Visit note: laser welding robot arm

The customer builds laser welding cells for factories that make steel pots and vessels. They supply the laser, chiller, control cabinet and ceiling conduit. From us they want a six-axis arm with its welding head, and a small screen on the arm that shows the joint live. They expect to take 300 a year.

**Work**
- Carry 20 kg at the flange, head included, centred up to 80 mm ahead of the flange and 60 mm off its axis.
- Reach 1.65 m from the swing axis to the wrist centre, all round the base with no dead sector.
- Main axes at least 150°/s, wrist axes 300°/s. Return to a point within 0.1 mm.
- Weld joints with gaps up to 0.3 mm.

**Limits**
- 350 kg complete. Base with its sockets within 750 × 600 mm.
- 400 V three-phase, 3.4 kW on average.
- ISO 10218-1. The arm must not drop when power fails, each joint must be freed with the drives off, and zero must survive unplugging.
- Spatter, metal dust and oil mist must not reach electronics or bearings.
- Whatever spatter spoils is changed in the cell without opening the optics. The cables are changed with the arm bolted down.

**It must fit**
- Their foundation plate: three M16 bolts, the rear pair 416 mm apart with 35 mm guide sleeves, the third 350 mm ahead on the centre line.
- Tool flange ISO 9409-1-50-4-M6.
- QBH fibre plug; fibre, water and gas come from the ceiling conduit.
- C-mount camera, VESA 75 screen, and 10 mm compressed air at the root of the forearm.

**Cost:** 28,000 euros to build, without the laser.

**Us:** a machine maker with the usual machining, sheet metal, gear cutting, welding, printing and paint shops, and outside suppliers for castings, forgings, mouldings, extrusions, heat treatment, electronics and drives.

**Design reasoning**

**What hangs on the joints**

A gantry that serves 1.65 m all round would span 3.3 m each way, and the base may take only 750 × 600 mm, so this is an articulated arm. I put the shoulder 150 mm ahead of the swing axis, make the lower arm 700 mm, and the forearm 795 mm with its line 115 mm above the elbow. Reach is 150 + 700 + √(795² + 115²) = 1,653 mm.

The worst steady load is the arm stretched out level. I estimate 45 kg for the lower arm, 30 for the elbow, 23 for the forearm and 4 for the tilting wrist without its head. At the shoulder that makes (45 × 0.27 + 30 × 0.76 + 23 × 1.2 + 4 × 1.5 + 20 × 1.68) × 9.81 = 1,000 N m. At the elbow it is (30 × 0.06 + 23 × 0.5 + 4 × 0.8 + 20 × 0.98) × 9.81 = 350 N m.

Cycloidal reducers with their own main bearings suit these joints: they take the tilting load as well, so no separate bearings need casting and boring round them. On the shoulder a 9 N m motor through 145:1 gives about 1,100 N m after losses. On the elbow, 4 N m through 126:1 would give about 430 N m, but the reducer is rated at 412, so I count 410. At 175°/s the shoulder motor turns at 4,230 rpm of its 4,500. Lifting the full stretched load at that speed takes 1,000 × 3.05 = 3.05 kW at the joint and, with the losses, 3.6 kW from the motor. That is above its 2.5 kW and above the 3.4 kW supply. It is therefore a short burst, and I gear the arm no faster.

A lower arm forked round the elbow needs a second leg and a second bearing. I use one leg on the right: a hollow iron casting with 10 mm walls, whose two reducer faces are milled in one set-up. The price is twist, since the 77 kg beyond it hangs 143 mm to one side: 77 × 9.81 × 0.143 = 108 N m, or about 140 with the wrist bent to that side. Its waist, about 110 × 87 mm, sees under 40 MPa at the shoulder's 3,000 N m peak.

**Half a turn each way, with cables inside**

Cables looped outside the base would be swept round by the swing and sit in the spatter. They rise through the axis instead, so the swing reducer is hollow, with a 71 mm bore and a fixed guard tube in it. Its motor stands behind the axis and drives it through 27 and 96 teeth, 130.7:1 in all. Its bearings allow 3,920 N m of tilting. The shoulder's 3,000 N m peak and about 200 N m for the offset leave some 700, which a hard stop of the upright arm can use up, since its push acts about 0.3 m above them.

The bundle lies loose for 516 mm, from the foot of the tube to a clamp on a mast behind the shoulder. Half a turn over that length is 180 / 0.516 = 349° per metre, so I specify torsion cable for 360°. A fixed stop would take a sector out of the circle; a pin that leans over when it is pushed lets the swing reach 180° both ways.

**A wrist with no motors in it**

Motors in the wrist would need power and signal cables that twist through the roll's ±400°, and would add weight at the far end. All three wrist motors sit above the elbow. One turns the forearm. The other two drive a hollow shaft and a solid one inside it, then mitre gears and a spur train in each cheek of the fork, to compact 29:1 reducers at the bend and turn axes.

The load's lever about the bend axis is √(165² + 60²) = 176 mm, so it asks for 20 × 9.81 × 0.176 = 35 N m. Bend gives 44 and roll 60. Turn needs 12 and gives 21.

Play matters most on roll, because no reducer follows its last mesh. The welding spot can stand 300 mm off that axis, and 0.05 mm of play at the wheel's 60 mm radius would become 0.25 mm there. The wheel is split, and its halves are turned against each other until the play is gone.

The forearm tube is iron as well. Strength is no issue: 133 N m from the load at the front bearing gives about 5 MPa. Stiffness is, since the same section in aluminium would sag more than twice as far. Housing, gear case, fork and side covers are aluminium, to hold the mass down. Four M10 screws join gear case to elbow. The elbow's 1,000 N m peak adds up to about 3 kN to each, against 20 kN of preload.

**A head that bridges gaps**

Weaving the whole wrist is slow, and a bigger spot weakens the beam everywhere. Two small scanner mirrors sweep the beam instead: 0.1° of mirror moves the spot 250 × 2 × 0.00175 = 0.87 mm. The fibre's light passes a 75 mm collimator and the mirrors, and turns down at a splitter into a 250 mm lens. The camera looks straight through the splitter, so the screen shows the joint itself. A window in a sealed drawer takes the spatter, and comes out after two screws. The focusing lens would then be open to the slot, so a second, fixed window lies 0.8 mm in front of it, held and sealed by an O-ring that the lens presses. It costs a little light and moves the focus out by 2 × (1 − 1/1.45) = 0.6 mm; with the drawer's window that makes 1.2 mm, which goes into the tool length set in the robot.

**How it is made at 300 a year**

Die-casting tools would never pay back at this volume, and welded housings, with many curved plates and stress relief, would take too much of the 28,000 euros. The large pieces are sand cast with 1.5° of draft and 3 mm of stock on the machined faces. Flat covers are laser-cut sheet. Gears are hobbed in case-hardening steel, except the mitre gears, whose teeth are milled. One milled optic block serves collimator, camera and focusing lens, so 900 a year share one program and fixture. Motors, reducers, bearings, seals, scanners and glass are bought.

**Cables, assembly, service**

The resolver board, its battery and the brake board sit behind the base's rear plate, in a bay walled off from the cable room. The head's lines come from the ceiling. A braid from a clamp on the head tows the conduit, so that fibre and water hoses stay slack; the customer's balancer must carry its weight.

Frame and swing reducer go on the base first, then shoulder and lower arm. The upper arm is built on the bench with its wrist and joined at the elbow. The harness is drawn in through the rear opening and its clamps close over it, so it is changed the same way on site. The head is aligned on a clean bench and goes on whole.

**Check against the brief**

- Payload of 20 kg: met on steady torque at every axis but the shoulder. That has only a tenth in hand, on estimated weights, so it isn't shown: the links must be weighed, and the motor enlarged if they use it up. Hard stops at full load are to be tested, for the swing bearings above all; first their push must be worked out, and the shoulder's 3,000 N m peak lowered until the sum stays within 3,920.
- Reach: met, 1,653 mm. Full circle: met for the arm, ±180°; how far the ceiling conduit follows is to be tested.
- Speed: 175°/s on the main axes against 150, and 360 to 500°/s at the wrist against 300. Met, except that the shoulder under full load can do it only in bursts, if at all: even 150°/s asks 3.1 kW of its 2.5 kW motor, whose torque curve must be checked, and the motor enlarged if it falls short.
- Repeatability of 0.1 mm: not yet met. The turn axis is the weak one. Two mitre pairs with 0.1 mm of play each at 17.5 mm radius, and two spur meshes with 0.06 mm at 34.5, can give (0.2 / 17.5 + 0.12 / 34.5) / 29 × 300 = 0.15 mm at the spot if the load reverses, and the reducer's own play comes on top. The program must bring the arm to each point slowly and from the same side, so that the same flanks bear every time; along a seam the play remains, so a closer fit of the mitre gears must be worked out before release. The whole arm is still to be tested.
- Gaps of 0.3 mm: to be tested.
- Mass: the links add up to about 301 kg, plus wiring. That is over my own budget of 282 kg but within 350; to be weighed.
- Base: met, 655 × 490 mm with sockets.
- Average power: to be tested.
- ISO 10218-1, and holding the arm when power fails: to be tested. Every motor has a spring-applied brake.
- Freeing each joint: met, by a release button for each brake, which the cabinet feeds with 24 V. In a power cut someone pinned by the arm could not be freed that way, so a 24 V battery of 2 Ah, not in the model yet, comes with the arm and must hang on its charger at the cell's door. With the main switch locked off, its plug takes the place of the power plug on the base and feeds the buttons alone. The largest brake draws 0.75 A, so the battery holds it open for 2 / 0.75 = 2.7 hours at best. The arm must be propped before a button is pressed, or it falls on whoever is under it.
- Zero: the battery keeps the turn counts; how long is to be tested.
- Sealing: to be tested.
- Parts that spatter spoils: met. Nozzle and window come out in the cell and the mirror room stays closed, and the fixed window covers the focusing lens while the drawer is out.
- Harness change: met, but the cable's twist is only 3% inside its rating, so the bundle must first be proved in a twisting test.
- Foundation, flange, fibre, camera, screen and air: met. The rear bolts stand 416 mm apart in 35 mm sleeve seats and the third 350 mm ahead; the flange has four M6 on 50 mm; QBH, C-mount, VESA 75 and 10 mm air fittings are drawn.
- Cost: not costed; parts and hours must be priced against the 28,000 euros. Sand castings, the one-legged arm, the shared optic block and bought reducers serve it.

design.py (build123d, millimetres) builds the pieces and their assembly, and ends with product, the parts list, where each made piece names the folder of its shop programs. Part 1 of 6:

FILE: design.py
"""Six-axis laser welding robot: 1.65 m reach, 20 kg payload, with a wobble welding head and its monitor."""
import math
from bisect import bisect
from collections import namedtuple
from functools import cache
from itertools import accumulate

from build123d import *


# Every link has X forward, Y to the robot's left and Z up, with the lower arm upright and the forearm level.
# A profile lists (radius, height) or (across, up); a third number rounds that corner, or chamfers it if negative.
# Tiers are (height, from, to, width, corner radius). Rows are (height, X from, to, Y from, to, fullness).

# ---- Axes
SHOULDER_X, SHOULDER_Z, ARM_LENGTH, ELBOW_RISE, FOREARM_LENGTH, FLANGE_X = 150, 445, 700, 115, 795, 85
POSE = {"swing": 0, "shoulder": 10, "elbow": 53, "roll": 0, "bend": -67, "turn": 3}
LIMITS = {"swing": (-180, 180), "shoulder": (-95, 155), "elbow": (-180, 75), "roll": (-400, 400), "bend": (-120, 120), "turn": (-400, 400)}
SEAM_D, SEAM_LEAN = 140, 14  # the work
PARKED = {"swing": 25, "shoulder": -20, "elbow": -55, "roll": 0, "bend": 125, "turn": -3}

# ---- Shop practice
DRAFT, STOCK, LEAD = 1.5, 3, -0.5
TIGHT, SLIP = 0.01, 0.02  # on a shaft's radius: a press fit, and a pilot's clearance
PITCH = {3: 0.5, 4: 0.7, 5: 0.8, 6: 1, 8: 1.25, 10: 1.5, 12: 1.75, 16: 2}
CLEARANCE = {3: 3.4, 4: 4.5, 5: 5.5, 6: 6.6, 8: 9, 10: 11, 12: 13.5, 16: 18.5}
COUNTERBORE = {4: 8, 5: 10, 6: 11, 8: 15, 10: 18, 12: 20, 16: 34}
CAP_HEAD = {3: (5.5, 2.5), 4: (7, 3), 5: (8.5, 4), 6: (10, 5), 8: (13, 6), 10: (16, 8), 12: (18, 10)}  # ISO 4762: head, key
BUTTON_HEAD = {4: (7.6, 2.5), 5: (9.5, 3)}  # ISO 7380
THIN, THICK = 1.9, 4.76  # sheet gauges
GASKET, SQUEEZED = 1, 0.8
SHIM = 0.3  # nominal; each is chosen at assembly so that its mitre gears have 0.1 of play at their tightest tooth
FACE_RING, FACE_GROOVE = 1.5, (2, 1.1)  # an O-ring in a flat face: its cord; the groove's width and depth
DOWEL, SMALL_DOWEL = 6, 3
DOWEL_LENGTH = {DOWEL: 14, SMALL_DOWEL: 8}
DOWEL_POSITION = 0.02  # the zone in which each hole for a pair of round dowels lies
DIAMOND = {DOWEL: (5.97, 1, 4), SMALL_DOWEL: (2.98, 0.6, 2)}  # a diamond pin's head: over its lands, their width, and across them
ZERO_NOTCH = (20, 4)  # each joint has one on both links; a 4 mm gauge blade enters the pair at zero

# ---- Bought units
Motor = namedtuple("Motor", "frame length flange pilot circle screw shaft reach journal collar")  # the shaft's end and its shoulder lie reach and collar before the flange
LARGE, MEDIUM, SMALL = Motor(120, 243, 12, 110, 140, 8, 24, 55, 30, 15), Motor(100, 180, 12, 80, 115, 8, 19, 45, 25, 15), Motor(60, 120, 7, 50, 70, 4, 14, 30, 17, 8)
BORED = SMALL._replace(reach=28)  # the roll motor, with its shaft bored for a shank pinion
PILOT_LENGTH, SOCKET_RISE, SOCKET_APART, SOCKET_SETBACK, PINION_SHANK = 7, 17, 36, 55, (9, 19, 11)  # shank: diameter, length, depth of its cross pin
END_THREAD, DRAW_BOLT = {LARGE: 8, MEDIUM: 6}, (60, 45)  # DIN 332 D; the bolt that draws an input gear on: length, grip
SMALL_SOCKETS, SMALL_SOCKET_BOX = (86, 27), (16, 18)  # a wrist motor's sockets stand in tandem: their mouths behind the flange; height, and width and length
MOTOR_FLOAT = 0.1  # a wrist motor shifts so far in its bore, to set its pinion's play to 0.01
Reducer = namedtuple("Reducer", "ratio output body flange flange_from flange_to length bore input")
SWING_GEAR = Reducer(36.75, 176, 199, 250, 31, 55, 71, 71, 96)
SHOULDER_GEAR = Reducer(145, 160, 186, 221, 30, 54, 78, 0, 42)
ELBOW_GEAR = Reducer(126, 100, 128, 159, 24, 42, 62, 0, 32)
OUTPUT_PROUD = 7
Compact = namedtuple("Compact", "ratio output body flange flange_from flange_to pilot length shoulder stub")
BEND_GEAR, TURN_GEAR = Compact(29, 46, 72, 93, 29, 37, 0, 37, 38, 50), Compact(29, 38, 62, 79, 24, 32, 48, 36, 44, 56)
INPUT_BEARING, PILOT_BEARING, PILOT_BEARING_Z, BACK_WALL = (15, 28, 7), (12, 24, 6), 14, 8  # a wrist reducer's input shaft runs in its back wall and in its output
BEARINGS = {"6901": (12, 24, 6), "6001": (12, 28, 8), "NKIA5901": (12, 24, 16), "6805": (25, 37, 7), "6906": (30, 47, 9), "6809": (45, 58, 7), "6816": (80, 100, 10), "71914": (70, 100, 16)}
SWING_SEAL, ROLL_SEAL, BEND_SEAL, LIP = (68, 90, 10), (85, 110, 10), (45, 55, 6), 0.7  # a lip is drawn that far into its shaft; every land is hardened and plunge-ground
OUTER_SEAL, INNER_SEAL = (26, 35, 7), (13, 20, 5)  # on the two wrist shafts; they keep the elbow gears' oil out of the forearm
WRIST_SEAL = (35, 44, 7)  # on the collar behind the 6906; it keeps the wrist's oil out of the forearm
SMALL_KEY, LONG_KEY, MEDIUM_KEY, LARGE_KEY = (4, 4, 8, 2.5), (5, 5, 20, 3), (6, 6, 22, 3.5), (8, 7, 32, 4)  # DIN 6885: width, height, length, depth in the shaft
CLIP_GROOVE, CLIP_END = (11.5, 1.1), 2.5  # DIN 471, 12 x 1: the groove's diameter and width; the shaft beyond what the ring holds
DAMPER, DAMPER_HEIGHT, DAMPER_BASE, OVERRUN = (26, 18, 3), 22, 4, 2  # a damper is touched so many degrees beyond the axis's limit
CLAMP_WIDTH, CLAMP_LENGTH = 56, 20
TRUNK_D, GLAND_D, HOSE_D = 30, 19, 10
Clamp = namedtuple("Clamp", "bore width height apart size length grip")  # the last four are its screws'
HARNESS_CLAMP, MAST_CLAMP, TOW_CLAMP = Clamp(23, CLAMP_WIDTH, 34, 40, 6, 45, 34), Clamp(TRUNK_D, 68, 54, 52, 6, 40, 34), Clamp(14, 34, 22, 24, 4, 30, 22)
BRANCH_CLAMP, DROP_CLAMP = (HARNESS_CLAMP._replace(bore=bore, length=MAST_CLAMP.length) for bore in (18, 25))

# ---- Gears
Gear = namedtuple("Gear", "module teeth shift", defaults=[0])
SWING_WHEEL, SWING_PINION = Gear(2, 96), Gear(2, 27)
ROLL_WHEEL, LAY_PINION, LAY_WHEEL, ROLL_PINION = Gear(1.25, 96, -0.45), Gear(1.25, 13, 0.45), Gear(0.8, 98, -0.35), Gear(0.8, 14, 0.35)
SHAFT_WHEEL, SHAFT_PINION, CHEEK_GEAR = Gear(1, 53, -0.2), Gear(1, 27, 0.2), Gear(1.5, 46)  # the first stage keeps the mitre gears to 5 m/s
Bevel = namedtuple("Bevel", "module teeth face")
SMALL_BEVEL, LARGE_BEVEL = Bevel(2.5, 14, 7), Bevel(2.5, 22, 9)
BEVEL_ROOT = 0.5  # their gaps end in a full round, at least so many modules high
BACKLASH, PRESSURE_ANGLE = 0.02, 20  # each tooth is thinned by so many modules

# ---- Base
BASE_R, BASE_RIM_R, BASE_SKIRT, BASE_TOP, BASE_REAR = 178, 166, 8, 174, -288
BASE_DRUM = [(0, BASE_SKIRT), (BASE_R, BASE_SKIRT), (BASE_R - 4, 124, 50), (BASE_RIM_R - 2, 146, 30), (BASE_RIM_R - 5, 236), (0, 236)]  # the saddle cuts it down to its top
BASE_BOX = [(BASE_SKIRT, BASE_REAR - 40, -60, 260, 20), (205, BASE_REAR - 34, -66, 248, 16)]
BASE_SADDLE = [(0, BASE_TOP), (212, BASE_TOP, 6), (219, 240), (0, 240)]
BASE_TOWER = [(BASE_SKIRT, 60, 332, 164, 76), (90, 118, 327, 136, 62), (170, 212, 320, 108, 48), (216, 230, 315, 94, 39), (262, 238, 310, 80, 30)]
FOOT_X, FOOT_Y, FOOT_R, FOOT_HEIGHT, FRONT_BOLT_X, PAD_R, SLEEVE_SEAT = -56, 208, 37, 46, 294, 31, (35, 12)
FOOT_WING = [(FOOT_X + 130, 100, 0), (FOOT_X + 26, FOOT_Y + FOOT_R, 34), (FOOT_X - 32, FOOT_Y + FOOT_R, 34), (FOOT_X - 56, 100, 0)]
NICHE, NICHE_BACK = [(-36, FOOT_HEIGHT, 12), (36, FOOT_HEIGHT, 12), (22, 172, 20), (-22, 172, 20)], 272
DECK_UNDER, SWING_FACE, WELL_R = 100, 125, 132
DRAINS = (230, 6, 30)  # circle, count, first; they lead through the cable room and out of the bottom plate, and also hold the casting on the mill
BASE_ROOM = [(0, 0), (163, 0), (160, DECK_UNDER + 4, 14), (96, DECK_UNDER + 4, 5), (90, DECK_UNDER - STOCK, 3), (0, DECK_UNDER - STOCK)]
BASE_BAY = [(BASE_REAR + 14, 0, 0), (-100, 0, 0), (-100, DECK_UNDER + 2, 0), (-150, DECK_UNDER + 2, 8), (-152, 158, 8), (-226, 162, 12), (-228, 193, 6), (BASE_REAR + 14, 193, 6)]
TOWER_ROOM = [(0, 100, 256, 112, 40), (70, 120, 256, 104, 36), (130, 190, 256, 84, 26), (180, 232, 256, 50, 11)]
BAY_HALF, HATCH, PANEL_GASKET = 112, (206, 148, 14), (242, 172, 8)
PANEL, PANEL_Z = (276, 186, 8), 110  # the connector plate stands proud of both sides of the base
PARTITION_X, PARTITION = -130, 16  # a wall between the open cable room and the sealed bay of the boards
GATE_WIDTH, GATE_TOP, TRUNK_FLANGE = 68, 68, (108, 10)  # the trunk clamp fills a gate in that wall; its flange's width and thickness
EARTH_AT = (-72, 54)  # Y, Z on that wall; like the clamp's screws, it is reached through the connector plate's opening
OIL_WAY, OIL_WAY_D, OIL_DRAIN = (76, 70), 6, (171, 115)  # down through the swing reducer: radius, angle; out through the deck: Y, Z
BOTTOM_PLATE = [(BASE_REAR + 2, -124, 6), (-110, -124, 20), (-70, -168, 30), (60, -168, 30), (128, -124, 40), (168, -68, 20), (260, -62, 20)]  # one half
STOP_X, STOP_PIVOT, STOP_SLOT, STOP_FLOOR = 276, 205, (21, 60, 10.2), 191
STOP_R = 10
STOP_PIN = [(0, -10), (STOP_R, -10, -2), (STOP_R, 117, -2), (0, 117)]
GUARD_PILOT, GUARD_GROOVE = SWING_GEAR.bore / 2 - SLIP, (34, 2.65)  # the groove: from, width; its O-ring closes the swing reducer's bore
GUARD_R, GUARD_TOP = SWING_SEAL[0] / 2 - SLIP, 176
GUARD_TUBE = [(30, -6, 5), (50, -6, LEAD), (50, 0), (GUARD_PILOT, 0), (GUARD_PILOT, GUARD_GROOVE[0]), (34, GUARD_GROOVE[0]), (34, sum(GUARD_GROOVE)), (GUARD_PILOT, sum(GUARD_GROOVE)),
              (GUARD_PILOT, 44), (GUARD_R, 47), (GUARD_R, GUARD_TOP - 2), (GUARD_R - 0.8, GUARD_TOP), (30, GUARD_TOP, LEAD)]
DUST_CAP = [(29.5, 0, 1), (GUARD_R - 4 * TIGHT, 0), (GUARD_R - 4 * TIGHT, -8, LEAD), (42, -8, LEAD), (42, 0, 2), (36, 6, 2), (29.5, 6, 4)]  # from the top of the guard tube
POWER_AT, SIGNAL_AT, AIR_AT, BRAKE_BOARD_AT, MEASURE_BOARD_AT = (-46, 46), (38, 46), (82, 46), (-52, -28), (48, -28)  # on the connector plate
POWER_SOCKET, POWER_CUTOUT, SIGNAL_SOCKET, SIGNAL_CUTOUT = (113, 43, 29), (86, 36), (36, 26), 23
BRAKE_BOARD, MEASURE_BOARD, BOARD, BOARD_INSET, STANDOFF = (90, 72), (96, 76), 1.6, 5, 14  # the brake buttons end 1 below the plate's face
CELL_AT, CELL_PEGS = (9, -25), (23.24, -6, 2.64)  # Keystone 2460 holder
BUTTONS = [(u, v) for v in (22, 6) for u in (-24, 0, 24)]
BUTTON_GUARD, BUTTON_HOLE = (76, 40, 4, (0, 14)), 13

# ---- Frame
FRAME_R, FRAME_BOTTOM, FRAME_DECK, MOTOR_PAD = 156, 180, 262, 66
FRAME_FOOT = [(0, FRAME_BOTTOM - 6), (FRAME_R, FRAME_BOTTOM - 6), (FRAME_R, FRAME_DECK - 8, 14), (0, FRAME_DECK)]
PEDESTAL = [(170, 50, 192, -90, 90, 5), (230, 50, 198, -90, 90, 5), (285, 50, 216, -76, 78, 4.5), (335, 46, 240, -60, 62, 4), (385, 44, 262, -54, 52, 4), (430, 44, 266, -52, 48, 4)]
DRUM_R, DRUM_RIGHT, DRUM_LEFT, SHOULDER_FACE = 146, -66, 72, -86
DRUM = [(0, DRUM_RIGHT), (DRUM_R - 2, DRUM_RIGHT, 4), (DRUM_R, 0), (DRUM_R - 2, DRUM_LEFT - 18, 22), (92, DRUM_LEFT - 6, 5), (90, DRUM_LEFT + STOCK), (0, DRUM_LEFT + STOCK)]
SWING_ROOM = [(0, 150), (96, 150), (96, 212, 5), (134, 212, 8), (134, 237, 8), (66, 237, 4), (62, 228, 3), (46, 228), (46, 232), (32, 240), (32, 290), (0, 290)]
SHOULDER_ROOM = [(0, -100), (109, -100), (109, -36, 4), (89, -36), (89, 0, 5), (132, 0, 8), (131, 42, 12), (51, 48, 4), (51, 105), (0, 105)]
SUMP = [(262, 68, 188, 112, 24), (345, 74, 206, 36, 14)]
HORN, HORN_WIDTH = [(-150, 215), (-214, 219), (-226, 271), (-260, 274), (-260, 305), (-196, 307), (-194, 250), (-150, 250)], 40
HORN_TIP, HORN_TIP_WIDTH = (50, 22, 6, (-261, 289)), 20  # meets the stop pin
FILLER = (112, 226, 22, -134)  # oil boss: X, Z, radius, face
SUMP_DRAIN = (160, 267, 12, 90)  # likewise
DECK_RIB, DECK_CLAMP_Y = (60, 265, 136), 118  # width, top, half length
MAST_PAD, MAST_Y = (40, 126, 4, (20, 430)), 64  # a rib behind the drum; the harness mast stands on its left end
MAST_X, MAST_Z, MAST_ARM, MAST_END, MAST_BEND = -53, 620, 34, -86, 5  # the mast's arm across the swing axis: front face, middle, height, right end
MAST_STEM = [(-28, MAST_Z - MAST_ARM / 2, 5), (-28, 492, 20), (4, 440, 20), (4, 376, 4), (36, 376, 4), (36, 500, 20), (8, 595, 20), (-22, MAST_Z + MAST_ARM / 2, 10)]
MAST_CLAMP_Y, DROP_CLAMP_Y, BRANCH_CLAMP_AT, BRANCH_LEAN = 22, -58, (-2, 520), 45
TOOLING_TOP, TOOLING_SIDE = [(x, way * y) for x, y in ((-100, 103), (42, 137)) for way in (1, -1)], [(-245, 290), (142, 196), (160, 196), (160, 230)]  # hold the casting on the mill
PINION_WELL, WELL_BOSS = (70, 192), (44, 56, 4, (-146, 196))
DRUM_LUG, SHOULDER_DAMPER_AT = (114, 143, -60, -89), (-80, 123.5)  # the lug between the dampers: radii, from Y, to Y; a damper's Y and its place along the arm
SWING_WHEEL_Z, SWING_WHEEL_WIDTH, SWING_WHEEL_BORE, CENTRE_BEARING_Z, SWING_SEAL_Z = 207, 18, 80, 228, 252

# ---- Lower arm
ARM_PARTING, ARM_HUB_R, ARM_HUB_FACE, ARM_HEAD_R, ARM_HEAD_FACE, ARM_OUTSIDE, ARM_WALL, ELBOW_FACE = -140, 110, -72, 66, -98, -194, 10, -104
ARM_ROWS = [(0, -94, 94, -186, -88, 4), (100, -83, 83, -186, -91, 4), (200, -68, 68, -185, -97, 4), (300, -60, 60, -185, -98, 4),
            (400, -57, 57, -185, -98, 4), (500, -55, 55, -186, -99, 4), (600, -54, 54, -187, -101, 4), (700, -56, 56, -187, -104, 4)]
ARM_HUB = {1: [(0, ARM_HUB_FACE + STOCK), (ARM_HUB_R - 2, ARM_HUB_FACE + STOCK), (ARM_HUB_R + 2, -211), (0, -211)],
           -1: [(0, -60), (ARM_HUB_R - 3, -60), (ARM_HUB_R - 10, ARM_OUTSIDE - STOCK, 4), (0, ARM_OUTSIDE - STOCK)]}  # left and right of the parting
ARM_HEAD = [(0, ARM_HEAD_FACE + STOCK), (ARM_HEAD_R - 1.5, ARM_HEAD_FACE + STOCK), (ARM_HEAD_R, ARM_PARTING), (ARM_HEAD_R - 2, ARM_OUTSIDE - STOCK, 5), (0, ARM_OUTSIDE - STOCK)]
HUB_SEAT, HEAD_SEAT = -106, -120
HUB_ROOM = [(0, HUB_SEAT - 2), (90, HUB_SEAT - 2, 8), (90, -180, 6), (76, -180, 3), (76, -230), (0, -230)]
HEAD_ROOM = [(0, HEAD_SEAT - 2), (54, HEAD_SEAT - 2, 5), (54, -180, 3), (47, -180, 3), (47, -230), (0, -230)]
ARM_LUG = (36, 50, 118)  # meets the shoulder dampers: width, length, middle
ARM_ANVIL = (34, 24, 4)  # meets an elbow damper
ARM_PLATE, ARM_PLATE_AT = (48, 48, 2), (65, 260)  # on the arm's front: X, Z
ARM_CLAMPS, HUB_COVER_D, HEAD_COVER_D, HUB_AIR_AT, HEAD_AIR_AT = (175, 360, 545), 184, 122, (-52, 30), (0, -20)

# ---- Elbow
ELBOW_HALF, ELBOW_TOP, ELBOW_FLOOR, ELBOW_BOTTOM, ELBOW_REAR, ELBOW_FRONT, ELBOW_WALL = 90, 108, -34, -74, -104, 72, 7
ELBOW_SIDE = [(ELBOW_FRONT + 20, ELBOW_TOP + 20), (ELBOW_REAR - 3, ELBOW_TOP + 20), (-82, ELBOW_FLOOR), (16, ELBOW_FLOOR), (50, ELBOW_BOTTOM), (ELBOW_FRONT + 20, ELBOW_BOTTOM)]
ELBOW_ROOM = [(110, 140, 0), (-86, 140, 0), (-86, 94, 3), (-93, 88, 5), (-75, ELBOW_FLOOR + ELBOW_WALL, 8), (110, ELBOW_FLOOR + ELBOW_WALL, 0)]
ELBOW_ROOM_HALF, ELBOW_PANEL = 81, [(-62, 66), (-54, -8), (40, -8), (40, 66)]
PANEL_RISE, PANEL_SLOT, PANEL_SLOT_AT, PANEL_SLOT_DEPTH = 4, (40, 10), (-35, 14), 3  # the slot leans with the rear wall
ELBOW_DRUM_RIGHT, ELBOW_DRUM_LEFT, ELBOW_CASE_CIRCLE = -62, 96, 145
ELBOW_DRUM = [(0, ELBOW_DRUM_RIGHT - STOCK), (82, ELBOW_DRUM_RIGHT - STOCK), (84, 0), (82, 70, 20), (72, 84, 8), (71, ELBOW_DRUM_LEFT + STOCK), (0, ELBOW_DRUM_LEFT + STOCK)]
ELBOW_WEB = [(-66, -20), (-70, -90), (50, -90), (50, -20)]
ELBOW_SUMP = [(0, -95), (60, -95), (60, -33, 4), (72, -33, 6), (70, 72, 14), (36, 74, 4), (36, 125), (0, 125)]
GLAND_AT, VENT_AT = (-62, 62), (-30, 0)
CASE_LUGS, CASE_LUG_HEIGHT, CASE_LUG_Y, ELBOW_DAMPER_Y, DAMPER_PAD = (-41, 66), 34, -120, -108, (44, 30, 0)  # on the gear case's right side, for the two dampers
MOTOR_HATCH, MOTOR_WAY, MOTOR_HATCH_AT, MOTOR_HATCH_LEAN, HATCH_WALL = (174, 126, 6), (161, 98, 8.5), (-92, 21), 9, 16  # the wrist motors come out through it
CASE_REAR, CASE_FLANGE, NOSE_END, KEEL_Z, NOSE_CLAMP_X = 86, 120, 305, -92, 220
NOSE = [(0, CASE_REAR - STOCK), (84, CASE_REAR - STOCK), (80, NOSE_END + STOCK, 20), (0, NOSE_END + STOCK)]
GEAR_ROOM = [(80, 93, 39), (-20, 93, 20), (-79, 30, 20), (-79, -20, 20), (-30, -67, 20), (30, -67, 20), (80, -19, 20)]
LAY_WHEEL_ROOM, ROLL_PINION_ROOM, GEAR_ROOM_FLOOR = 84, 20, 114  # milled round both gears, from the zero of the bearing seats
LEVEL_PLUG = (230, 80, 45)  # X, radius, and angle above the axis; filled to it with the forearm level (1.38 of 1.57 litres), every wheel dips at any lean
NOSE_ROOM = [(0, 95), (65, 95), (68, 165, 6), (42, 165, 2), (42, 196, 3), (71, 202, 8), (70, 258, 8), (42, 264, 3), (42, 335), (0, 335)]
ROLL_BEARINGS, ROLL_SEAL_X, NOSE_SHOULDER = (170, 272), NOSE_END - ROLL_SEAL[2], 92
ROLL_FACE, ROLL_RING_BORE, LAY_SEAT = 16, 72, 14  # the width of each half of the roll wheel; the layshaft under its wheel
ROLL_MOTOR_Z, SHAFT_MOTOR_ANGLES, FIRST_PLANE, SECOND_PLANE, THIRD_PLANE = 72, (171, 9), 89, 102, 118  # the three planes of elbow gears
LAY_FRONT, LAY_BOSS = (THIRD_PLANE + 2 * ROLL_FACE + gap for gap in (2, STOCK))
END_FLOAT, WAVE_SPRING, WAVE_SQUEEZE = 1.5, (21, 27, 0.3), 0.2  # behind both bearings in the motor plate; the spring holds the layshaft forward in its needle bearing
CASE_DOWELS, CASE_WASHER, LOCKNUT = [(-60, -50), (60, -62)], (10.5, 18, 1.6), (70, 92, 12, 2)

# ---- Forearm and wrist
TUBE_REAR, TUBE_FLANGE, TUBE_FACE, TUBE_FRONT, TUBE_FLANGE_R, SPIGOT_D = 156, 572, 584, 625, 58, 62
TUBE_COLLAR, SLEEVE_BORE, SLEEVE_LENGTH = NOSE_END + 2, 78, 18  # the roll seal's sleeve is pressed on up to the collar
WRIST_SEAL_X = TUBE_FRONT - 19  # the floor of the wrist seal's seat
TUBE_SKIN = [(54, NOSE_END + 7), (47, 335, 60), (43, TUBE_FLANGE - 8)]
TUBE_ROOM = [(0, 120), (17, 120), (17, 186, 10), (24, 200, 10), (24, 312, 20), (38, 345, 20), (35, 560, 10), (19, 588, 10), (19, 660), (0, 660)]
CROSS_X, CHEEK_R, ROOT_R, FORK_HALF, FORK_GAP, FORK_THROAT, WRIST_HALF, COVER_WALL = -138, 61, 57, 57, 42, -86, 86, 5
COVER_INSET, COVER_BOSS, COVER_SEAT = 6, 15, 22  # of the screws round a side cover's rim
FORK_POCKET, FORK_POCKET_FLOOR = [(-156, -14), (-104, -30), (-104, 30), (-156, 14)], 52  # in the top of the fork's root
BEVEL_SEAT, BORED_BEVEL_SEAT, CHEEK_SEAT, HUB_LENGTH, CHEEK_WIDTH, JOURNAL = 32, 26, 66, 12, 7, 12  # from the crossing of the axes
OUTER_SHAFT, OUTER_SOCKET, STEADY_BUSH = (25, 18.2), (36, 58), (13, 18, 20)  # the shaft's seats and bore
OUTER_BODY, OUTER_SEAT, OUTER_LAND = OUTER_SEAL[0], 23, 12  # its diameter between the seats, their length, and the hard land under its seal
CARTRIDGE = [(30 - SLIP, BEVEL_SEAT, -1), (30 - SLIP, FORK_HALF + SHIM), (42, FORK_HALF + SHIM), (42, FORK_HALF + 5, LEAD), (17, FORK_HALF + 5), (17, CHEEK_SEAT, LEAD)]
TILT_R, TILT_FRONT, TILT_RIGHT, TILT_LEFT, BEND_FACE, TILT_SEAT, TURN_FACE, TILT_BORE = 40, 38, -32, 30, 28, 23, 70, 44
TRUNNION_R, TRUNNION_FLANGE, BEND_SEAL_Y = BEND_SEAL[0] / 2 + TIGHT / 4, (70, 40), 43.7  # js5; the flange's diameter and outer face
TRUNNION = [(14, BEVEL_SEAT), (14, 23, LEAD), (TILT_BORE / 2 - TIGHT, 23, -1), (TILT_BORE / 2 - TIGHT, SHIM - TILT_RIGHT), (TRUNNION_FLANGE[0] / 2, SHIM - TILT_RIGHT, LEAD),
            (TRUNNION_FLANGE[0] / 2, TRUNNION_FLANGE[1], LEAD), (TRUNNION_R, TRUNNION_FLANGE[1]), (TRUNNION_R, FORK_HALF), (21, FORK_HALF + 4), (17, FORK_HALF + 4), (17, CHEEK_SEAT, LEAD)]
TOOL_FLANGE = [(0, -3), (5 - SLIP, -3, LEAD), (5 - SLIP, 0), (31.5 - SLIP, 0, LEAD), (31.5 - SLIP, 15, LEAD), (15.75, 15, LEAD), (15.75, 5), (0, 5)]  # ISO 9409-1-50-4-M6
TOOL_CIRCLE = 50

# ---- Welding head, from the tool flange
BRACKET, BRACKET_THICK, BODY_BACK = (96, 112, 8), 9.5, 16  # the head's own back plate lies between bracket and body
BEAM_X, BEAM_Z, FIBRE_X, MIRROR_Y, BODY_HALF = 52, 8, 122, 88, 40
BODY_PLAN = [(BODY_BACK, -35, 3), (88, -35, 3), (88, 50, 0), (156, 50, 3), (156, 165, 3), (BODY_BACK, 165, 3)]
MIRROR_ROOM, SPLITTER, SPLITTER_BORE, BEAM_BORE = (118, 93, 12, (86, 108)), (36, 2), 44, 26
OPTIC_BLOCK, OPTIC_FOOT, OPTIC_SCREWS, OPTIC_CIRCLE, LENS, LENS_SEAT = (60, 78), 10, 48, 52, (30, 6), 18
INNER_WINDOW, INNER_RING = (28, 2), (26, 1)  # the fixed window beyond the focusing lens, and the O-ring between them; every optic block has the step for it
INNER_GAP = 0.8 * INNER_RING[1]
FOOT_DOWELS, TOP_DOWELS, SPLITTER_DOWEL = [(24, 0), (-24, 0)], [(10, 26), (-10, -26)], [(0, 27)]
LENS_RING_SUNK = 0.5  # below the block's foot, so that the foot screws never load the lens
LENS_RING_LENGTH = LENS_SEAT - LENS[1] - LENS_RING_SUNK
LENS_RING = [(13, 0, -0.3), (16, 0, -0.6), (16, 6, -0.6), (14.5, 6), (14.5, LENS_RING_LENGTH), (13, LENS_RING_LENGTH)]  # M32 x 1
GALVO, GALVO_BORE, CLEAT_R = (28, 70), 36, 37
MOTOR_SLEEVE = [(14, -10, LEAD), (GALVO_BORE / 2 - SLIP, -10, -1), (GALVO_BORE / 2 - SLIP, 0), (32.5, 0, -0.3), (32.5, 3, -0.3), (30, 3), (30, 104, -2), (0, 104), (0, 62), (14, 62)]
CLEAT = [(2.15, 0), (4, 0), (4, 3), (6.5, 3), (6.5, 6, -0.3), (2.15, 6)]
OPTIC_FLANGE = [(BEAM_BORE / 2 - SLIP, -3, LEAD), (BEAM_BORE / 2 - SLIP, 0), (30, 0, LEAD), (30, 6, LEAD)]
FIBRE_RECEIVER = [(7, -3), *OPTIC_FLANGE, (17, 6), (17, 30), (20, 30, -1), (20, 51, -1), (10, 51, LEAD), (10, 16), (8, 10), (8, 8), (7, 8)]  # QBH: cone, bayonet and lock ring
BAYONET = (40, 3, 12.5, 45)  # the plug's two pins: height, diameter, reach, and the turn that locks them
FIBRE_PLUG = [(0, 10), (8 - SLIP, 10), (10 - SLIP, 16), (10 - SLIP, 52), (20, 52, -1), (20, 84, -2), (13, 84), (13, 104, -1), (6, 106), (4, 130), (0, 130)]
COLLIMATOR_F, FOCUS_F, CAMERA_F, C_MOUNT = 75, 250, 150, 17.5  # the fibre ends 2 inside its plug, at the collimator's focus
LENS_DEPTH = OPTIC_BLOCK[1] - LENS_SEAT + LENS[1] / 2
VISIBLE_F = 244.4  # of the focusing lens, in the light that the camera sees
CAMERA_Z = round(CAMERA_F - CAMERA_F ** 2 * (1 / VISIBLE_F - 1 / FOCUS_F) - LENS_DEPTH - C_MOUNT, 1)
CAMERA_TUBE = [(10, -3), *OPTIC_FLANGE, (16, 6), (16, 58, LEAD), (12, 58, LEAD), (12, 28), (10, 28)]
DRAW_TUBE = [(10, 34), (12 - SLIP, 34, LEAD), (12 - SLIP, CAMERA_Z - 4), (16, CAMERA_Z - 4, LEAD), (16, CAMERA_Z, LEAD), (12, CAMERA_Z), (12, CAMERA_Z + 1.6), (12.7, CAMERA_Z + 1.6),
             (12.7, CAMERA_Z + 5, LEAD), (10, CAMERA_Z + 5)]  # C-mount, 1-32 UN
CAMERA, JUNCTION, JUNCTION_AT = (42, 48), (46, 40, 76), (126, 143)
TOW_LUG, SOCKET_Z = (JUNCTION[0], 46, 16), 16  # the junction box's roof reaches out over its socket, for the tow clamp: width, reach from the middle, height
WINDOW_BLOCK, DRAWER, WINDOW = 34, (44, 12, 8), (30, 2)  # drawer: width, thickness, front
WINDOW_Z, WINDOW_SEAL, DRAWER_SEAL = 6.3, 27, 36  # in the drawer; the bores of the O-rings under the glass and in both faces
DRAWER_STRETCH, RAMP_DEPTH, RAMP_ANGLE = 1, 0.8, 30  # those two are so much smaller when free, and cling to their grooves; each edge that they pass has a ramp
WINDOW_RING = [(13, 0, -0.3), (16, 0, -0.6), (16, 3.5, -0.6), (14.5, 3.5), (14.5, 6), (13, 6)]  # M32 x 1
KNOB = [(0, -8), (2, -8, LEAD), (2, 0), (4, 0), (4, 6, 0.5), (8, 6, -0.4), (8, 9.5, -0.4), (0, 9.5)]  # DIN 464, M4 x 8; the drawer is pulled by it
NOZZLE_TUBE = [(11, -10, LEAD), (15, -10, -1), (15, -3), (13.8, -3), (13.8, 0), (22, 0, LEAD), (22, 10), (20, 12), (17, 74, -2), (8, 74), (8, 62), (7.5, 62), (7.5, 46), (11, 42)]
NOZZLE = [(5, -9), (8, -9, -0.7), (8, -2), (7.2, -2), (7.2, 0), (10, 0, LEAD), (10, 8), (5, 65, LEAD), (2.5, 65), (2.5, 43), (5, 41.5)]  # ends 15 short of the focus, which the two windows move out by 1.2
MONITOR, MONITOR_AT, MONITOR_TILT, VESA, VESA_RISE = (190, 156, 26), (116, 25, 164), 47, 75, 30  # at: the middle of its VESA holes


# ---- Modelling aids
def on_x(x, way=1, y=0, z=0):
    """The plane across X that looks along way; its own x is the link's Y."""
    return Plane((x, y, z), (0, 1, 0), (way, 0, 0))


def on_y(y, way=-1, x=0, z=0):
    """The plane across Y that looks along way; its own x is the link's X."""
    return Plane((x, y, z), (1, 0, 0), (0, way, 0))


def on_z(z, way=1, x=0, y=0):
    return Plane((x, y, z), (1, 0, 0), (0, 0, way))


def polar(radius, angle):
    return radius * math.cos(math.radians(angle)), radius * math.sin(math.radians(angle))


def ring(diameter, count, first=0.0):
    return [polar(diameter / 2, first + 360 * k / count) for k in range(count)]


def square(across, along=None):
    return [(a * across / 2, b * (along or across) / 2) for a, b in ((1, 1), (-1, 1), (-1, -1), (1, -1))]


def outline(points, radius=0.0):
    """A face through the points; radius rounds the corners that have no third number."""
    spots, corners, edges = [Vector(*p[:2]) for p in points], [], []
    for k, at in enumerate(spots):
        r = points[k][2] if len(points[k]) > 2 else radius
        back, on = (spots[k - 1] - at).normalized(), (spots[(k + 1) % len(spots)] - at).normalized()
        half = math.radians(back.get_angle(on)) / 2
        if r > 0:
            corners.append((at + back * (r / math.tan(half)), at + (back + on).normalized() * (r / math.sin(half) - r), at + on * (r / math.tan(half))))
        else:
            corners.append((at - back * r, at - on * r) if r else (at,))
    for corner, following in zip(corners, corners[1:] + corners[:1]):
        if len(corner) > 1:
            edges.append(Edge.make_three_point_arc(*corner) if len(corner) > 2 else Edge.make_line(*corner))
        edges.append(Edge.make_line(corner[-1], following[0]))
    face = Face(Wire(edges))
    return face if face.normal_at().Z > 0 else -face


def plate(width, height, radius, centre=(0, 0)):
    return outline([(centre[0] + u, centre[1] + v) for u, v in square(width, height)], radius)


def lozenge(first_r, second_r, length):
    """Two circles, at the origin and length along x, with their tangents."""
    lean = math.degrees(math.acos((first_r - second_r) / length))
    way = math.copysign(1, length)
    (ax, ay), (bx, by) = polar(first_r, lean), polar(second_r, lean)
    with BuildSketch(mode=Mode.PRIVATE) as sketch:
        with BuildLine():
            ThreePointArc((ax, ay), (-way * first_r, 0), (ax, -ay))
            Line((ax, -ay), (length + bx, -by))
            ThreePointArc((length + bx, -by), (length + way * second_r, 0), (length + bx, by))
            Line((length + bx, by), (ax, ay))
        make_face()
    return sketch.sketch


def turned(profile, plane=Plane.XY, mode=Mode.ADD):
    """Revolves the (radius, height) profile about the plane's normal."""
    section = Plane(plane.origin, plane.x_dir, -plane.y_dir) * outline(profile)
    return revolve(section, Axis(plane.origin, plane.z_dir), mode=mode)


def prism(face, plane, height, taper=0.0, mode=Mode.ADD):
    """Extrudes the face from the plane along its normal, or against it if height is negative."""
    way = plane.z_dir * math.copysign(1, height)
    if not taper:
        return extrude(plane * face, abs(height), way, mode=mode)
    straight = Solid.extrude((plane * face).face(), way * abs(height))
    walls = [wall for wall in straight.faces() if abs(wall.normal_at().dot(way)) < 0.5]
    return add(straight.draft(walls, Plane(plane.origin, z_dir=way), taper), mode=mode)


def slab(face, plane, half, mode=Mode.ADD):
    """Extrudes the face both ways from a parting plane, with draft."""
    for way in (1, -1):
        prism(face, plane, way * half, DRAFT, mode)


def tiered(tiers, y=0.0, mode=Mode.ADD):
    """Lofts upward through rounded rectangles."""
    return loft([on_z(z) * plate(x1 - x0, width, r, ((x0 + x1) / 2, y)) for z, x0, x1, width, r in tiers], mode=mode)


def section(z, x0, x1, y0, y1, fullness, parting):
    """A level outline that is widest at the parting and leans in from there by the draft. Fullness 2 is an ellipse, 6 nearly square."""
    middle, half, edges = (x0 + x1) / 2, (x1 - x0) / 2, []
    for high in (y1 - parting, y0 - parting):
        lean = math.tan(math.radians(DRAFT)) * abs(high)
        fine = []
        for k in range(401):
            c, s = polar(1, k * 180 / 400)
            rise = abs(s) ** (2 / fullness) if 0 < k < 400 else 0
            fine.append(Vector(middle + (half - lean * rise) * math.copysign(abs(c) ** (2 / fullness), c), parting + high * rise, z))
        run = [0, *accumulate((b - a).length for a, b in zip(fine, fine[1:]))]
        spots = [(bisect(run, s) - 1, s) for s in (run[-1] * k / 12 for k in range(1, 12))]
        points = [fine[0], *(fine[i] + (fine[i + 1] - fine[i]) * ((s - run[i]) / (run[i + 1] - run[i])) for i, s in spots), fine[-1]]
        ways = [Vector(-lean, way * high, 0).normalized() * (run[-1] / 12) for way in (1, -1)]
        edges.append(Edge.make_spline(points, ways, parameters=list(range(13)), scale=False))
    return Face(Wire(edges))


def sculpted(rows, parting=0.0, wall=0.0, mode=Mode.ADD):
    """Lofts upward through the rows; with a wall, the room inside."""
    return loft([section(z, x0 + wall, x1 - wall, y0 + wall, y1 - wall, n, parting) for z, x0, x1, y0, y1, n in rows], mode=mode)


def blend(casting, radius, floor=-math.inf):
    """Fillets the seam that the last feature left, where it rises above the floor."""
    fillet([edge for edge in casting.edges(Select.NEW) if edge.bounding_box().max.Z > floor + 1], radius)


def trim(plane):
    """Takes off all that stands above the plane."""
    prism(plate(2000, 2000, 0), plane, 200, mode=Mode.SUBTRACT)


def ridge(plane, across, rise):
    """Leaves stock on a face that crosses the parting: rise at the parting, and falling by a degree of draft to both sides."""
    fall = rise - 200 * math.tan(math.radians(1.1))
    side = Plane(plane.origin, across, Vector(across).cross(plane.z_dir))
    prism(outline([(0, rise), (200, fall), (200, 90), (-200, 90), (-200, fall)]), side.offset(-500), 1000, mode=Mode.SUBTRACT)


def disc(diameter, centre=(0, 0)):
    return Face(Wire.make_circle(diameter / 2, Plane((*centre, 0))))


def rod(diameter, plane, height, mode=Mode.ADD):
    return prism(disc(diameter), plane, height, mode=mode)


def tube(inside, outside, bottom, top, edge=0.0):
    """The profile of a plain ring."""
    return [(inside / 2, bottom, edge if inside else 0), (outside / 2, bottom, edge), (outside / 2, top, edge), (inside / 2, top, edge if inside else 0)]


def slot(length, width):
    return lozenge(width / 2, width / 2, length - width).moved(Pos((width - length) / 2, 0))


# ---- Holes and screws. A plane looks out of the piece, and the holes go in against its normal.
Holes = namedtuple("Holes", "kind plane spots d depth pitch through", defaults=[0, False])
CENTRE = [(0, 0)]


def drilled(plane, spots, d, depth):
    return Holes("drill", plane, spots, d, depth, 0, True)


def blind(plane, spots, d, depth):
    return Holes("drill", plane, spots, d, depth)


def tapped(plane, spots, size, depth, pitch=0, through=False):
    return Holes("tap", plane, spots, size, depth, pitch or PITCH[size], through)


def reamed(plane, spots, d, depth, through=False):
    return Holes("ream", plane, spots, d, depth, 0, through)


def spotfaced(plane, spots, d, height):
    """A flat seat at the plane, cleared to that height above it."""
    return Holes("spot", plane.offset(height), spots, d, height)


def bored(plane, d, depth, spots=CENTRE):
    """A seat with a lead-in."""
    return Holes("bore", plane, spots, d, depth)


def outer_seat(bearing):
    """The bore for a bearing's outer ring: N6 round the swing's centre gear and the layshaft's needles, and K6 for the rest, which have little play to lose."""
    return BEARINGS[bearing][1] - (2 * TIGHT if bearing in ("6816", "NKIA5901") else TIGHT / 2)


def floating_seat(plane, bearing, spots=CENTRE):
    """An H7 bore in which the outer ring slides, with room behind it."""
    return bored(plane, BEARINGS[bearing][1] + TIGHT, BEARINGS[bearing][2] + END_FLOAT, spots)


def recessed(plane, d, depth, spots=CENTRE):
    return Holes("recess", plane, spots, d, depth)


def drill(*tables):
    """Cuts the holes. Under a blind thread or reamed hole the drill goes on a little."""
    for holes in tables:
        r, floor = holes.d / 2, -holes.depth
        profile = [(0, 0), (r - LEAD, 0), (r, LEAD), (r, floor)] if holes.kind == "bore" else [(0, 0), (r, 0), (r, floor)]
        if holes.kind == "drill" and not holes.through:
            floor -= 0.6 * r
        elif holes.kind in ("tap", "ream") and not holes.through:
            core = r - (holes.pitch or 0.2) / 2
            profile += [(core, floor), (core, floor := floor - (3 * holes.pitch or 1))]
        with BuildPart(mode=Mode.PRIVATE) as cutter:
            turned([*profile, (0, floor)])
        add([holes.plane.location * Pos(*spot) * cutter.part for spot in holes.spots], mode=Mode.SUBTRACT)


class Screws(namedtuple("Screws", "plane spots size length grip head", defaults=["Screw"])):
    """Screws whose heads bear on the plane, and that pass through grip before their thread takes hold."""

    def clear(self):
        return drilled(self.plane, self.spots, CLEARANCE[self.size], self.grip)

    def seats(self, height):
        return spotfaced(self.plane, self.spots, COUNTERBORE[self.size], height)

    def threads(self, through=0):
        return tapped(self.plane.offset(-self.grip), self.spots, self.size, through or math.ceil(self.length - self.grip + 1.5 * PITCH[self.size]), through=bool(through))

    def seen_from(self, plane):
        """The same screws in the coordinates of a piece that stands on that plane."""
        return self._replace(plane=Plane(plane.location.inverse() * self.plane.location))


def clamp_screws(plane, clamp=HARNESS_CLAMP):
    return Screws(plane.offset(clamp.grip), ring(clamp.apart, 2), clamp.size, clamp.length, clamp.grip)


def damper_screw(seat):
    return Screws(seat.offset(DAMPER_BASE), CENTRE, 5, 14, DAMPER_BASE)


def dowel_holes(plane, spots, d):
    return reamed(plane, spots, d, DOWEL_LENGTH[d] / 2 + 1)


def motor_screws(motor, plane):
    return Screws(plane.offset(motor.flange), ring(motor.circle, 4, 45), motor.screw, 25 if motor.screw == 8 else 14, motor.flange)


def oil_hole(plane, depth):
    """M10 x 1, for a DIN 908 plug."""
    return [tapped(plane, CENTRE, 10, min(depth, 10), 1, depth <= 10), *([drilled(plane, CENTRE, 9, depth)] if depth > 10 else [])]


def spun(plane, angle):
    return Plane(plane.location * Rot(0, 0, angle))


def shifted(plane, u, v, w=0):
    return Plane(plane.location * Pos(u, v, w))


def cut_zero_notches(link):
    for plane, depth in ZERO_NOTCHES[link]:
        prism(slot(*ZERO_NOTCH), plane, -depth, mode=Mode.SUBTRACT)


# ---- Teeth and keys
def centres(wheel, pinion):
    return wheel.module * (wheel.teeth + pinion.teeth) / 2


def tip(gear):
    return gear.module * (gear.teeth / 2 + 1 + gear.shift)


def flank(module, teeth, shift=0.0, rounding=0.0):
    """Points (radius, half the tooth's angle) up an involute flank, from the root to the tip; rounding leaves so many modules for the root."""
    pitch, alpha = module * teeth / 2, math.radians(PRESSURE_ANGLE)
    base, root, top = pitch * math.cos(alpha), pitch + module * (shift - 1.25), pitch + module * (shift + 1)
    half = (math.pi / 2 + 2 * shift * math.tan(alpha) - BACKLASH) / teeth + math.tan(alpha) - alpha
    start = max(base, root + rounding * module)
    radii = [root] * (root < start) + [start, (start + top) / 2, top]
    rolls = [math.acos(min(base / r, 1)) for r in radii]
    return [(r, math.degrees(half - math.tan(roll) + roll)) for r, roll in zip(radii, rolls)]


def cut_teeth(gear, bottom, top):
    """Cuts spur teeth into a blank about Z, one of them on +X."""
    points, edges, step = flank(*gear), [], 360 / gear.teeth
    for k in range(gear.teeth):
        up, down = [polar(r, k * step - a) for r, a in points], [polar(r, k * step + a) for r, a in points]
        edges += [Edge.make_three_point_arc(*up[-3:]), Edge.make_line(up[-1], down[-1]), Edge.make_three_point_arc(*down[-3:]),
                  Edge.make_line(down[0], polar(points[0][0], (k + 1) * step - points[0][1]))]
        if len(points) > 3:
            edges += [Edge.make_line(*up[:2]), Edge.make_line(*down[:2])]
    prism(Face(Wire.make_circle(tip(gear) + 1), [Wire(edges)]), on_z(bottom), top - bottom, mode=Mode.SUBTRACT)


def meshed(driver, turn, direction, follower):
    """How far the follower, which lies in that direction, is turned so that its teeth stand in the driver's gaps."""
    return direction + 180 - (180 - (direction - turn) * driver.teeth) / follower.teeth


def cone(bevel):
    """A mitre gear's cone distance, and the scale of its toe."""
    distance = bevel.module * bevel.teeth / math.sqrt(2)
    return distance, 1 - bevel.face / distance


def bevel_rim(bevel):
    """The toothed rim of the blank, with the apex at the origin: toe root, toe tip, heel tip, heel root."""
    pitch, toe = bevel.module * bevel.teeth / 2, cone(bevel)[1]
    up, down = bevel.module / math.sqrt(2), 1.4 * bevel.module / math.sqrt(2)
    top, root = (pitch + up, pitch - up), (pitch - down, pitch + down)
    return [(root[0] * toe, root[1] * toe), (top[0] * toe, top[1] * toe), top, root]


def bevel_flank(bevel):
    """One flank of the gap on +X at the heel, from the middle of the root to just past the tip: the spur profile of the back cone."""
    distance, teeth = cone(bevel)[0], bevel.teeth * math.sqrt(2)
    points = [Vector(*polar(r, 180 / teeth - a)) for r, a in flank(bevel.module, teeth, rounding=BEVEL_ROOT)]
    points[0] = Vector(points[0].length, 0)
    points[-1] += (points[-1] - points[-2]) * 0.15
    return [Vector(p.X / math.sqrt(2), p.Y, (2 * distance - p.X) / math.sqrt(2)) for p in points]


def cut_bevel_teeth(bevel):
    left = bevel_flank(bevel)
    right = [Vector(p.X, -p.Y, p.Z) for p in left]
    ends = []
    for size in (cone(bevel)[1] - 0.03, 1.03):
        a, b = [p * size for p in left], [p * size for p in right]
        ends.append(Wire([Edge.make_three_point_arc(b[1], *a[:2]), Edge.make_three_point_arc(*a[1:]), Edge.make_line(a[-1], b[-1]), Edge.make_three_point_arc(*b[:0:-1])]))
    gap = Solid.make_loft(ends, ruled=True)
    add([Rot(0, 0, (k + 0.5) * 360 / bevel.teeth) * gap for k in range(bevel.teeth)], mode=Mode.SUBTRACT)


def clipped_end(r, end):
    """The profile of a shaft's end, with the groove for a retaining ring."""
    start, (d, width) = end - CLIP_END, CLIP_GROOVE
    return [(r, start), (d / 2, start), (d / 2, start + width), (r, start + width), (r, end, -0.3), (0, end)]


def key_plane(key, shaft, z):
    """The floor of a keyseat on the +X side of a shaft about Z."""
    return Plane((shaft / 2 - key[3], 0, z), (0, 0, 1), (1, 0, 0))


def cut_keyseat(key, shaft, z):
    prism(slot(key[2], key[0]), key_plane(key, shaft, z), key[1], mode=Mode.SUBTRACT)


def keyway_top(key, shaft):
    return shaft / 2 - key[3] + key[1] + 0.3


def cut_keyway(key, shaft, bottom, top):
    reach = keyway_top(key, shaft)
    prism(plate(reach, key[0], 0, (reach / 2, 0)), on_z(bottom), top - bottom, mode=Mode.SUBTRACT)


# ---- Where the units sit on their links, and the screws that hold them. Cap screws are class 12.9, and every screw is set with thread locker.
# In aluminium they are tightened to 1 N m (M3), 2.5 (M4), 5 (M5), 8 (M6), 20 (M8) and 40 (M10), and in iron and steel to their class.
MOTOR_1_X = -centres(SWING_WHEEL, SWING_PINION)
SWING_UNIT, SHOULDER_UNIT, ELBOW_UNIT = on_z(SWING_FACE), on_y(SHOULDER_FACE, 1, SHOULDER_X, SHOULDER_Z), on_y(ELBOW_FACE, 1, 0, -ELBOW_RISE)
BEND_UNIT, TURN_UNIT = on_y(BEND_FACE, 1), on_x(TURN_FACE, -1)
LAY_REACH, LAY_SPAN = centres(ROLL_WHEEL, LAY_PINION), centres(LAY_WHEEL, ROLL_PINION)
LAY_ANGLE = math.degrees(math.asin((LAY_REACH ** 2 + ROLL_MOTOR_Z ** 2 - LAY_SPAN ** 2) / (2 * LAY_REACH * ROLL_MOTOR_Z)))
LAY_AT = polar(LAY_REACH, LAY_ANGLE)
WRIST_MOTORS_AT = [(0, ROLL_MOTOR_Z), *(polar(centres(SHAFT_WHEEL, SHAFT_PINION), a) for a in SHAFT_MOTOR_ANGLES)]

MOTOR_SEATS = [spun(on_z(FRAME_DECK, x=MOTOR_1_X), 90), spun(on_y(DRUM_LEFT, 1, SHOULDER_X, SHOULDER_Z), 180), on_y(ELBOW_DRUM_LEFT, 1, 0, -ELBOW_RISE),
               *(spun(on_x(ELBOW_FRONT, -1, *at), turn) for at, turn in zip(WRIST_MOTORS_AT, (0, -90, -90)))]
MOTORS = [LARGE, LARGE, MEDIUM, BORED, SMALL, SMALL]
MOTOR_SCREWS = [motor_screws(motor, seat) for motor, seat in zip(MOTORS, MOTOR_SEATS)]

PANEL_FACE, BOTTOM_FACE = on_x(BASE_REAR, -1, 0, PANEL_Z), on_z(BASE_SKIRT, -1)
PANEL_SEAT, BOTTOM_SEAT = PANEL_FACE.offset(SQUEEZED), BOTTOM_FACE.offset(SQUEEZED)
FLOOR_BOLTS = Screws(on_z(FOOT_HEIGHT), [(FOOT_X, FOOT_Y), (FOOT_X, -FOOT_Y), (FRONT_BOLT_X, 0)], 16, FOOT_HEIGHT, FOOT_HEIGHT, "Floor bolt")  # a ring spanner reaches the front one; drawn as far as the floor
SWING_OUTPUT_SCREWS = Screws(on_z(DECK_UNDER, -1), ring(142, 9, 30), 12, 45, SWING_FACE - DECK_UNDER)
GUARD_SCREWS = Screws(on_z(DECK_UNDER - 6, -1), ring(86, 3), 5, 16, 6)
PARTITION_REAR = PARTITION_X - PARTITION / 2
TRUNK_SEAT, EARTH_SEAT = on_x(PARTITION_REAR, -1, 0, (BASE_SKIRT + GATE_TOP) / 2), on_x(PARTITION_REAR, -1, *EARTH_AT)
TRUNK_SCREWS, EARTH_SCREW = Screws(TRUNK_SEAT.offset(TRUNK_FLANGE[1]), [(45, -14), (-45, -14)], 6, 20, TRUNK_FLANGE[1]), Screws(EARTH_SEAT.offset(1), CENTRE, 6, 12, 1)
PANEL_SCREWS = Screws(PANEL_SEAT.offset(THICK), [(u, v) for u in (-113, 113) for v in (-66, 0, 66)], 5, 12, THICK + SQUEEZED, "Button screw")
BOTTOM_SCREWS = Screws(BOTTOM_SEAT.offset(THIN), [(x, way * y) for x, y in ((-281, 32), (-281, 96), (-215, 119), (-150, 119), (PARTITION_X, 48), (120, 120), (252, 50)) for way in (1, -1)],
                       4, 10, THIN + SQUEEZED, "Button screw")
STOP_SCREW = Screws(on_x(308, 1, 0, STOP_PIVOT), CENTRE, 8, 55, 308 - STOP_X + STOP_SLOT[0] / 2)
POWER_SEAT, SIGNAL_SEAT = shifted(PANEL_SEAT, *POWER_AT, THICK), shifted(PANEL_SEAT, *SIGNAL_AT, THICK)
POWER_SCREWS, SIGNAL_SCREWS = Screws(POWER_SEAT.offset(4), square(103, 32), 4, 8, 4), Screws(SIGNAL_SEAT.offset(3), square(28), 3, 6, 3)
BRAKE_BOARD_SEAT = shifted(PANEL_SEAT, *BRAKE_BOARD_AT, THICK - STANDOFF - BOARD)
MEASURE_BOARD_SEAT = Plane(shifted(PANEL_SEAT, *MEASURE_BOARD_AT, THICK - STANDOFF).location * Rot(0, 180, 0))
STANDOFFS = [(at[0] + u, at[1] + v) for at, size in ((BRAKE_BOARD_AT, BRAKE_BOARD), (MEASURE_BOARD_AT, MEASURE_BOARD)) for u, v in square(*(side - 2 * BOARD_INSET for side in size))]
BUTTON_SEAT = shifted(PANEL_SEAT, *BRAKE_BOARD_AT, THICK)
BUTTON_SCREWS = Screws(shifted(BUTTON_SEAT, *BUTTON_GUARD[3], SQUEEZED + THIN), square(68, 32), 3, 6, SQUEEZED + THIN)
BOARD_SCREWS = Screws(on_x(BASE_REAR - SQUEEZED - THICK + STANDOFF + BOARD, 1, 0, PANEL_Z), [(u, -v) for u, v in STANDOFFS], 3, 6, BOARD)

SWING_CASE_SCREWS = Screws(on_z(SWING_FACE + SWING_GEAR.flange_from, -1), ring(226, 12, 180)[1:], 10, 40, 24)  # none under the pinion
SHOULDER_CASE_SCREWS = Screws(on_y(SHOULDER_FACE + SHOULDER_GEAR.flange_from, -1, SHOULDER_X, SHOULDER_Z), ring(204, 12, 15), 10, 40, 24)
DRUM_FACE = on_y(DRUM_RIGHT, -1, SHOULDER_X, SHOULDER_Z)
SHOULDER_STOPS = [(math.copysign(1, limit), Pos(SHOULDER_X, 0, SHOULDER_Z) * Rot(0, limit + math.copysign(OVERRUN, limit), 0)) for limit in LIMITS["shoulder"]]  # the arm, where it meets a damper
SHOULDER_DAMPER_SEATS = [Plane(arm * Pos(way * (ARM_LUG[0] / 2 + DAMPER_HEIGHT), DRUM_LUG[2], 0) * Rot(0, 0, way * DRAFT) * spun(on_x(0, -way, SHOULDER_DAMPER_AT[0] - DRUM_LUG[2], SHOULDER_DAMPER_AT[1]), 90).location)
                         for way, arm in SHOULDER_STOPS]
SHOULDER_OUTPUT_SCREWS = Screws(on_y(HUB_SEAT), ring(128, 12), 10, 35, SHOULDER_FACE - HUB_SEAT)
ELBOW_OUTPUT_SCREWS = Screws(on_y(HEAD_SEAT, z=ARM_LENGTH), ring(76, 12), 8, 30, ELBOW_FACE - HEAD_SEAT)
HUB_COVER_SEAT, HEAD_COVER_SEAT = on_y(ARM_OUTSIDE), on_y(ARM_OUTSIDE, z=ARM_LENGTH)
HUB_COVER_SCREWS = Screws(HUB_COVER_SEAT.offset(THIN), ring(HUB_COVER_D - 16, 6), 4, 10, THIN, "Button screw")
HEAD_COVER_SCREWS = Screws(HEAD_COVER_SEAT.offset(THIN), ring(HEAD_COVER_D - 12, 4, 45), 4, 10, THIN, "Button screw")

ELBOW_CASE_SCREWS = Screws(on_y(ELBOW_FACE + ELBOW_GEAR.flange_from, -1, 0, -ELBOW_RISE), ring(ELBOW_CASE_CIRCLE, 16, 11.25), 6, 35, 18)  # at 12 N m, on 17 of thread; their friction alone holds 1,770 N m
ELBOW_CASE_SEAT, ELBOW_CASE_PIN = on_y(ELBOW_DRUM_RIGHT, -1, 0, -ELBOW_RISE), ring(ELBOW_CASE_CIRCLE, 1)
CASE_WASHER_SEAT = on_x(CASE_FLANGE - 1)
CASE_SCREWS = Screws(CASE_WASHER_SEAT.offset(CASE_WASHER[2]), [(77, 94), (-77, 94), (-79, -49), (79, -49)], 10, 65, CASE_FLANGE - 1 + CASE_WASHER[2] - ELBOW_FRONT)
CASE_THREADS = CASE_SCREWS.threads()._replace(depth=24)  # the lower right one is drilled through into the dry recess round the elbow reducer's flange
LID_SCREWS = Screws(on_z(ELBOW_TOP + SQUEEZED + THICK), [(-95, -66), (-95, 66), (-10, -80), (-10, 80), (79, -56), (79, 62)], 5, 16, SQUEEZED + THICK, "Button screw")
HATCH_SEAT = Plane(Pos(MOTOR_HATCH_AT[0], 0, MOTOR_HATCH_AT[1]) * Rot(0, -MOTOR_HATCH_LEAN, 0) * on_x(0, -1).location)
HATCH_SCREWS = Screws(HATCH_SEAT.offset(SQUEEZED + THIN), [(u, v) for u in (-72, 0, 72) for v in (-56, 56)], 4, 10, SQUEEZED + THIN, "Button screw")
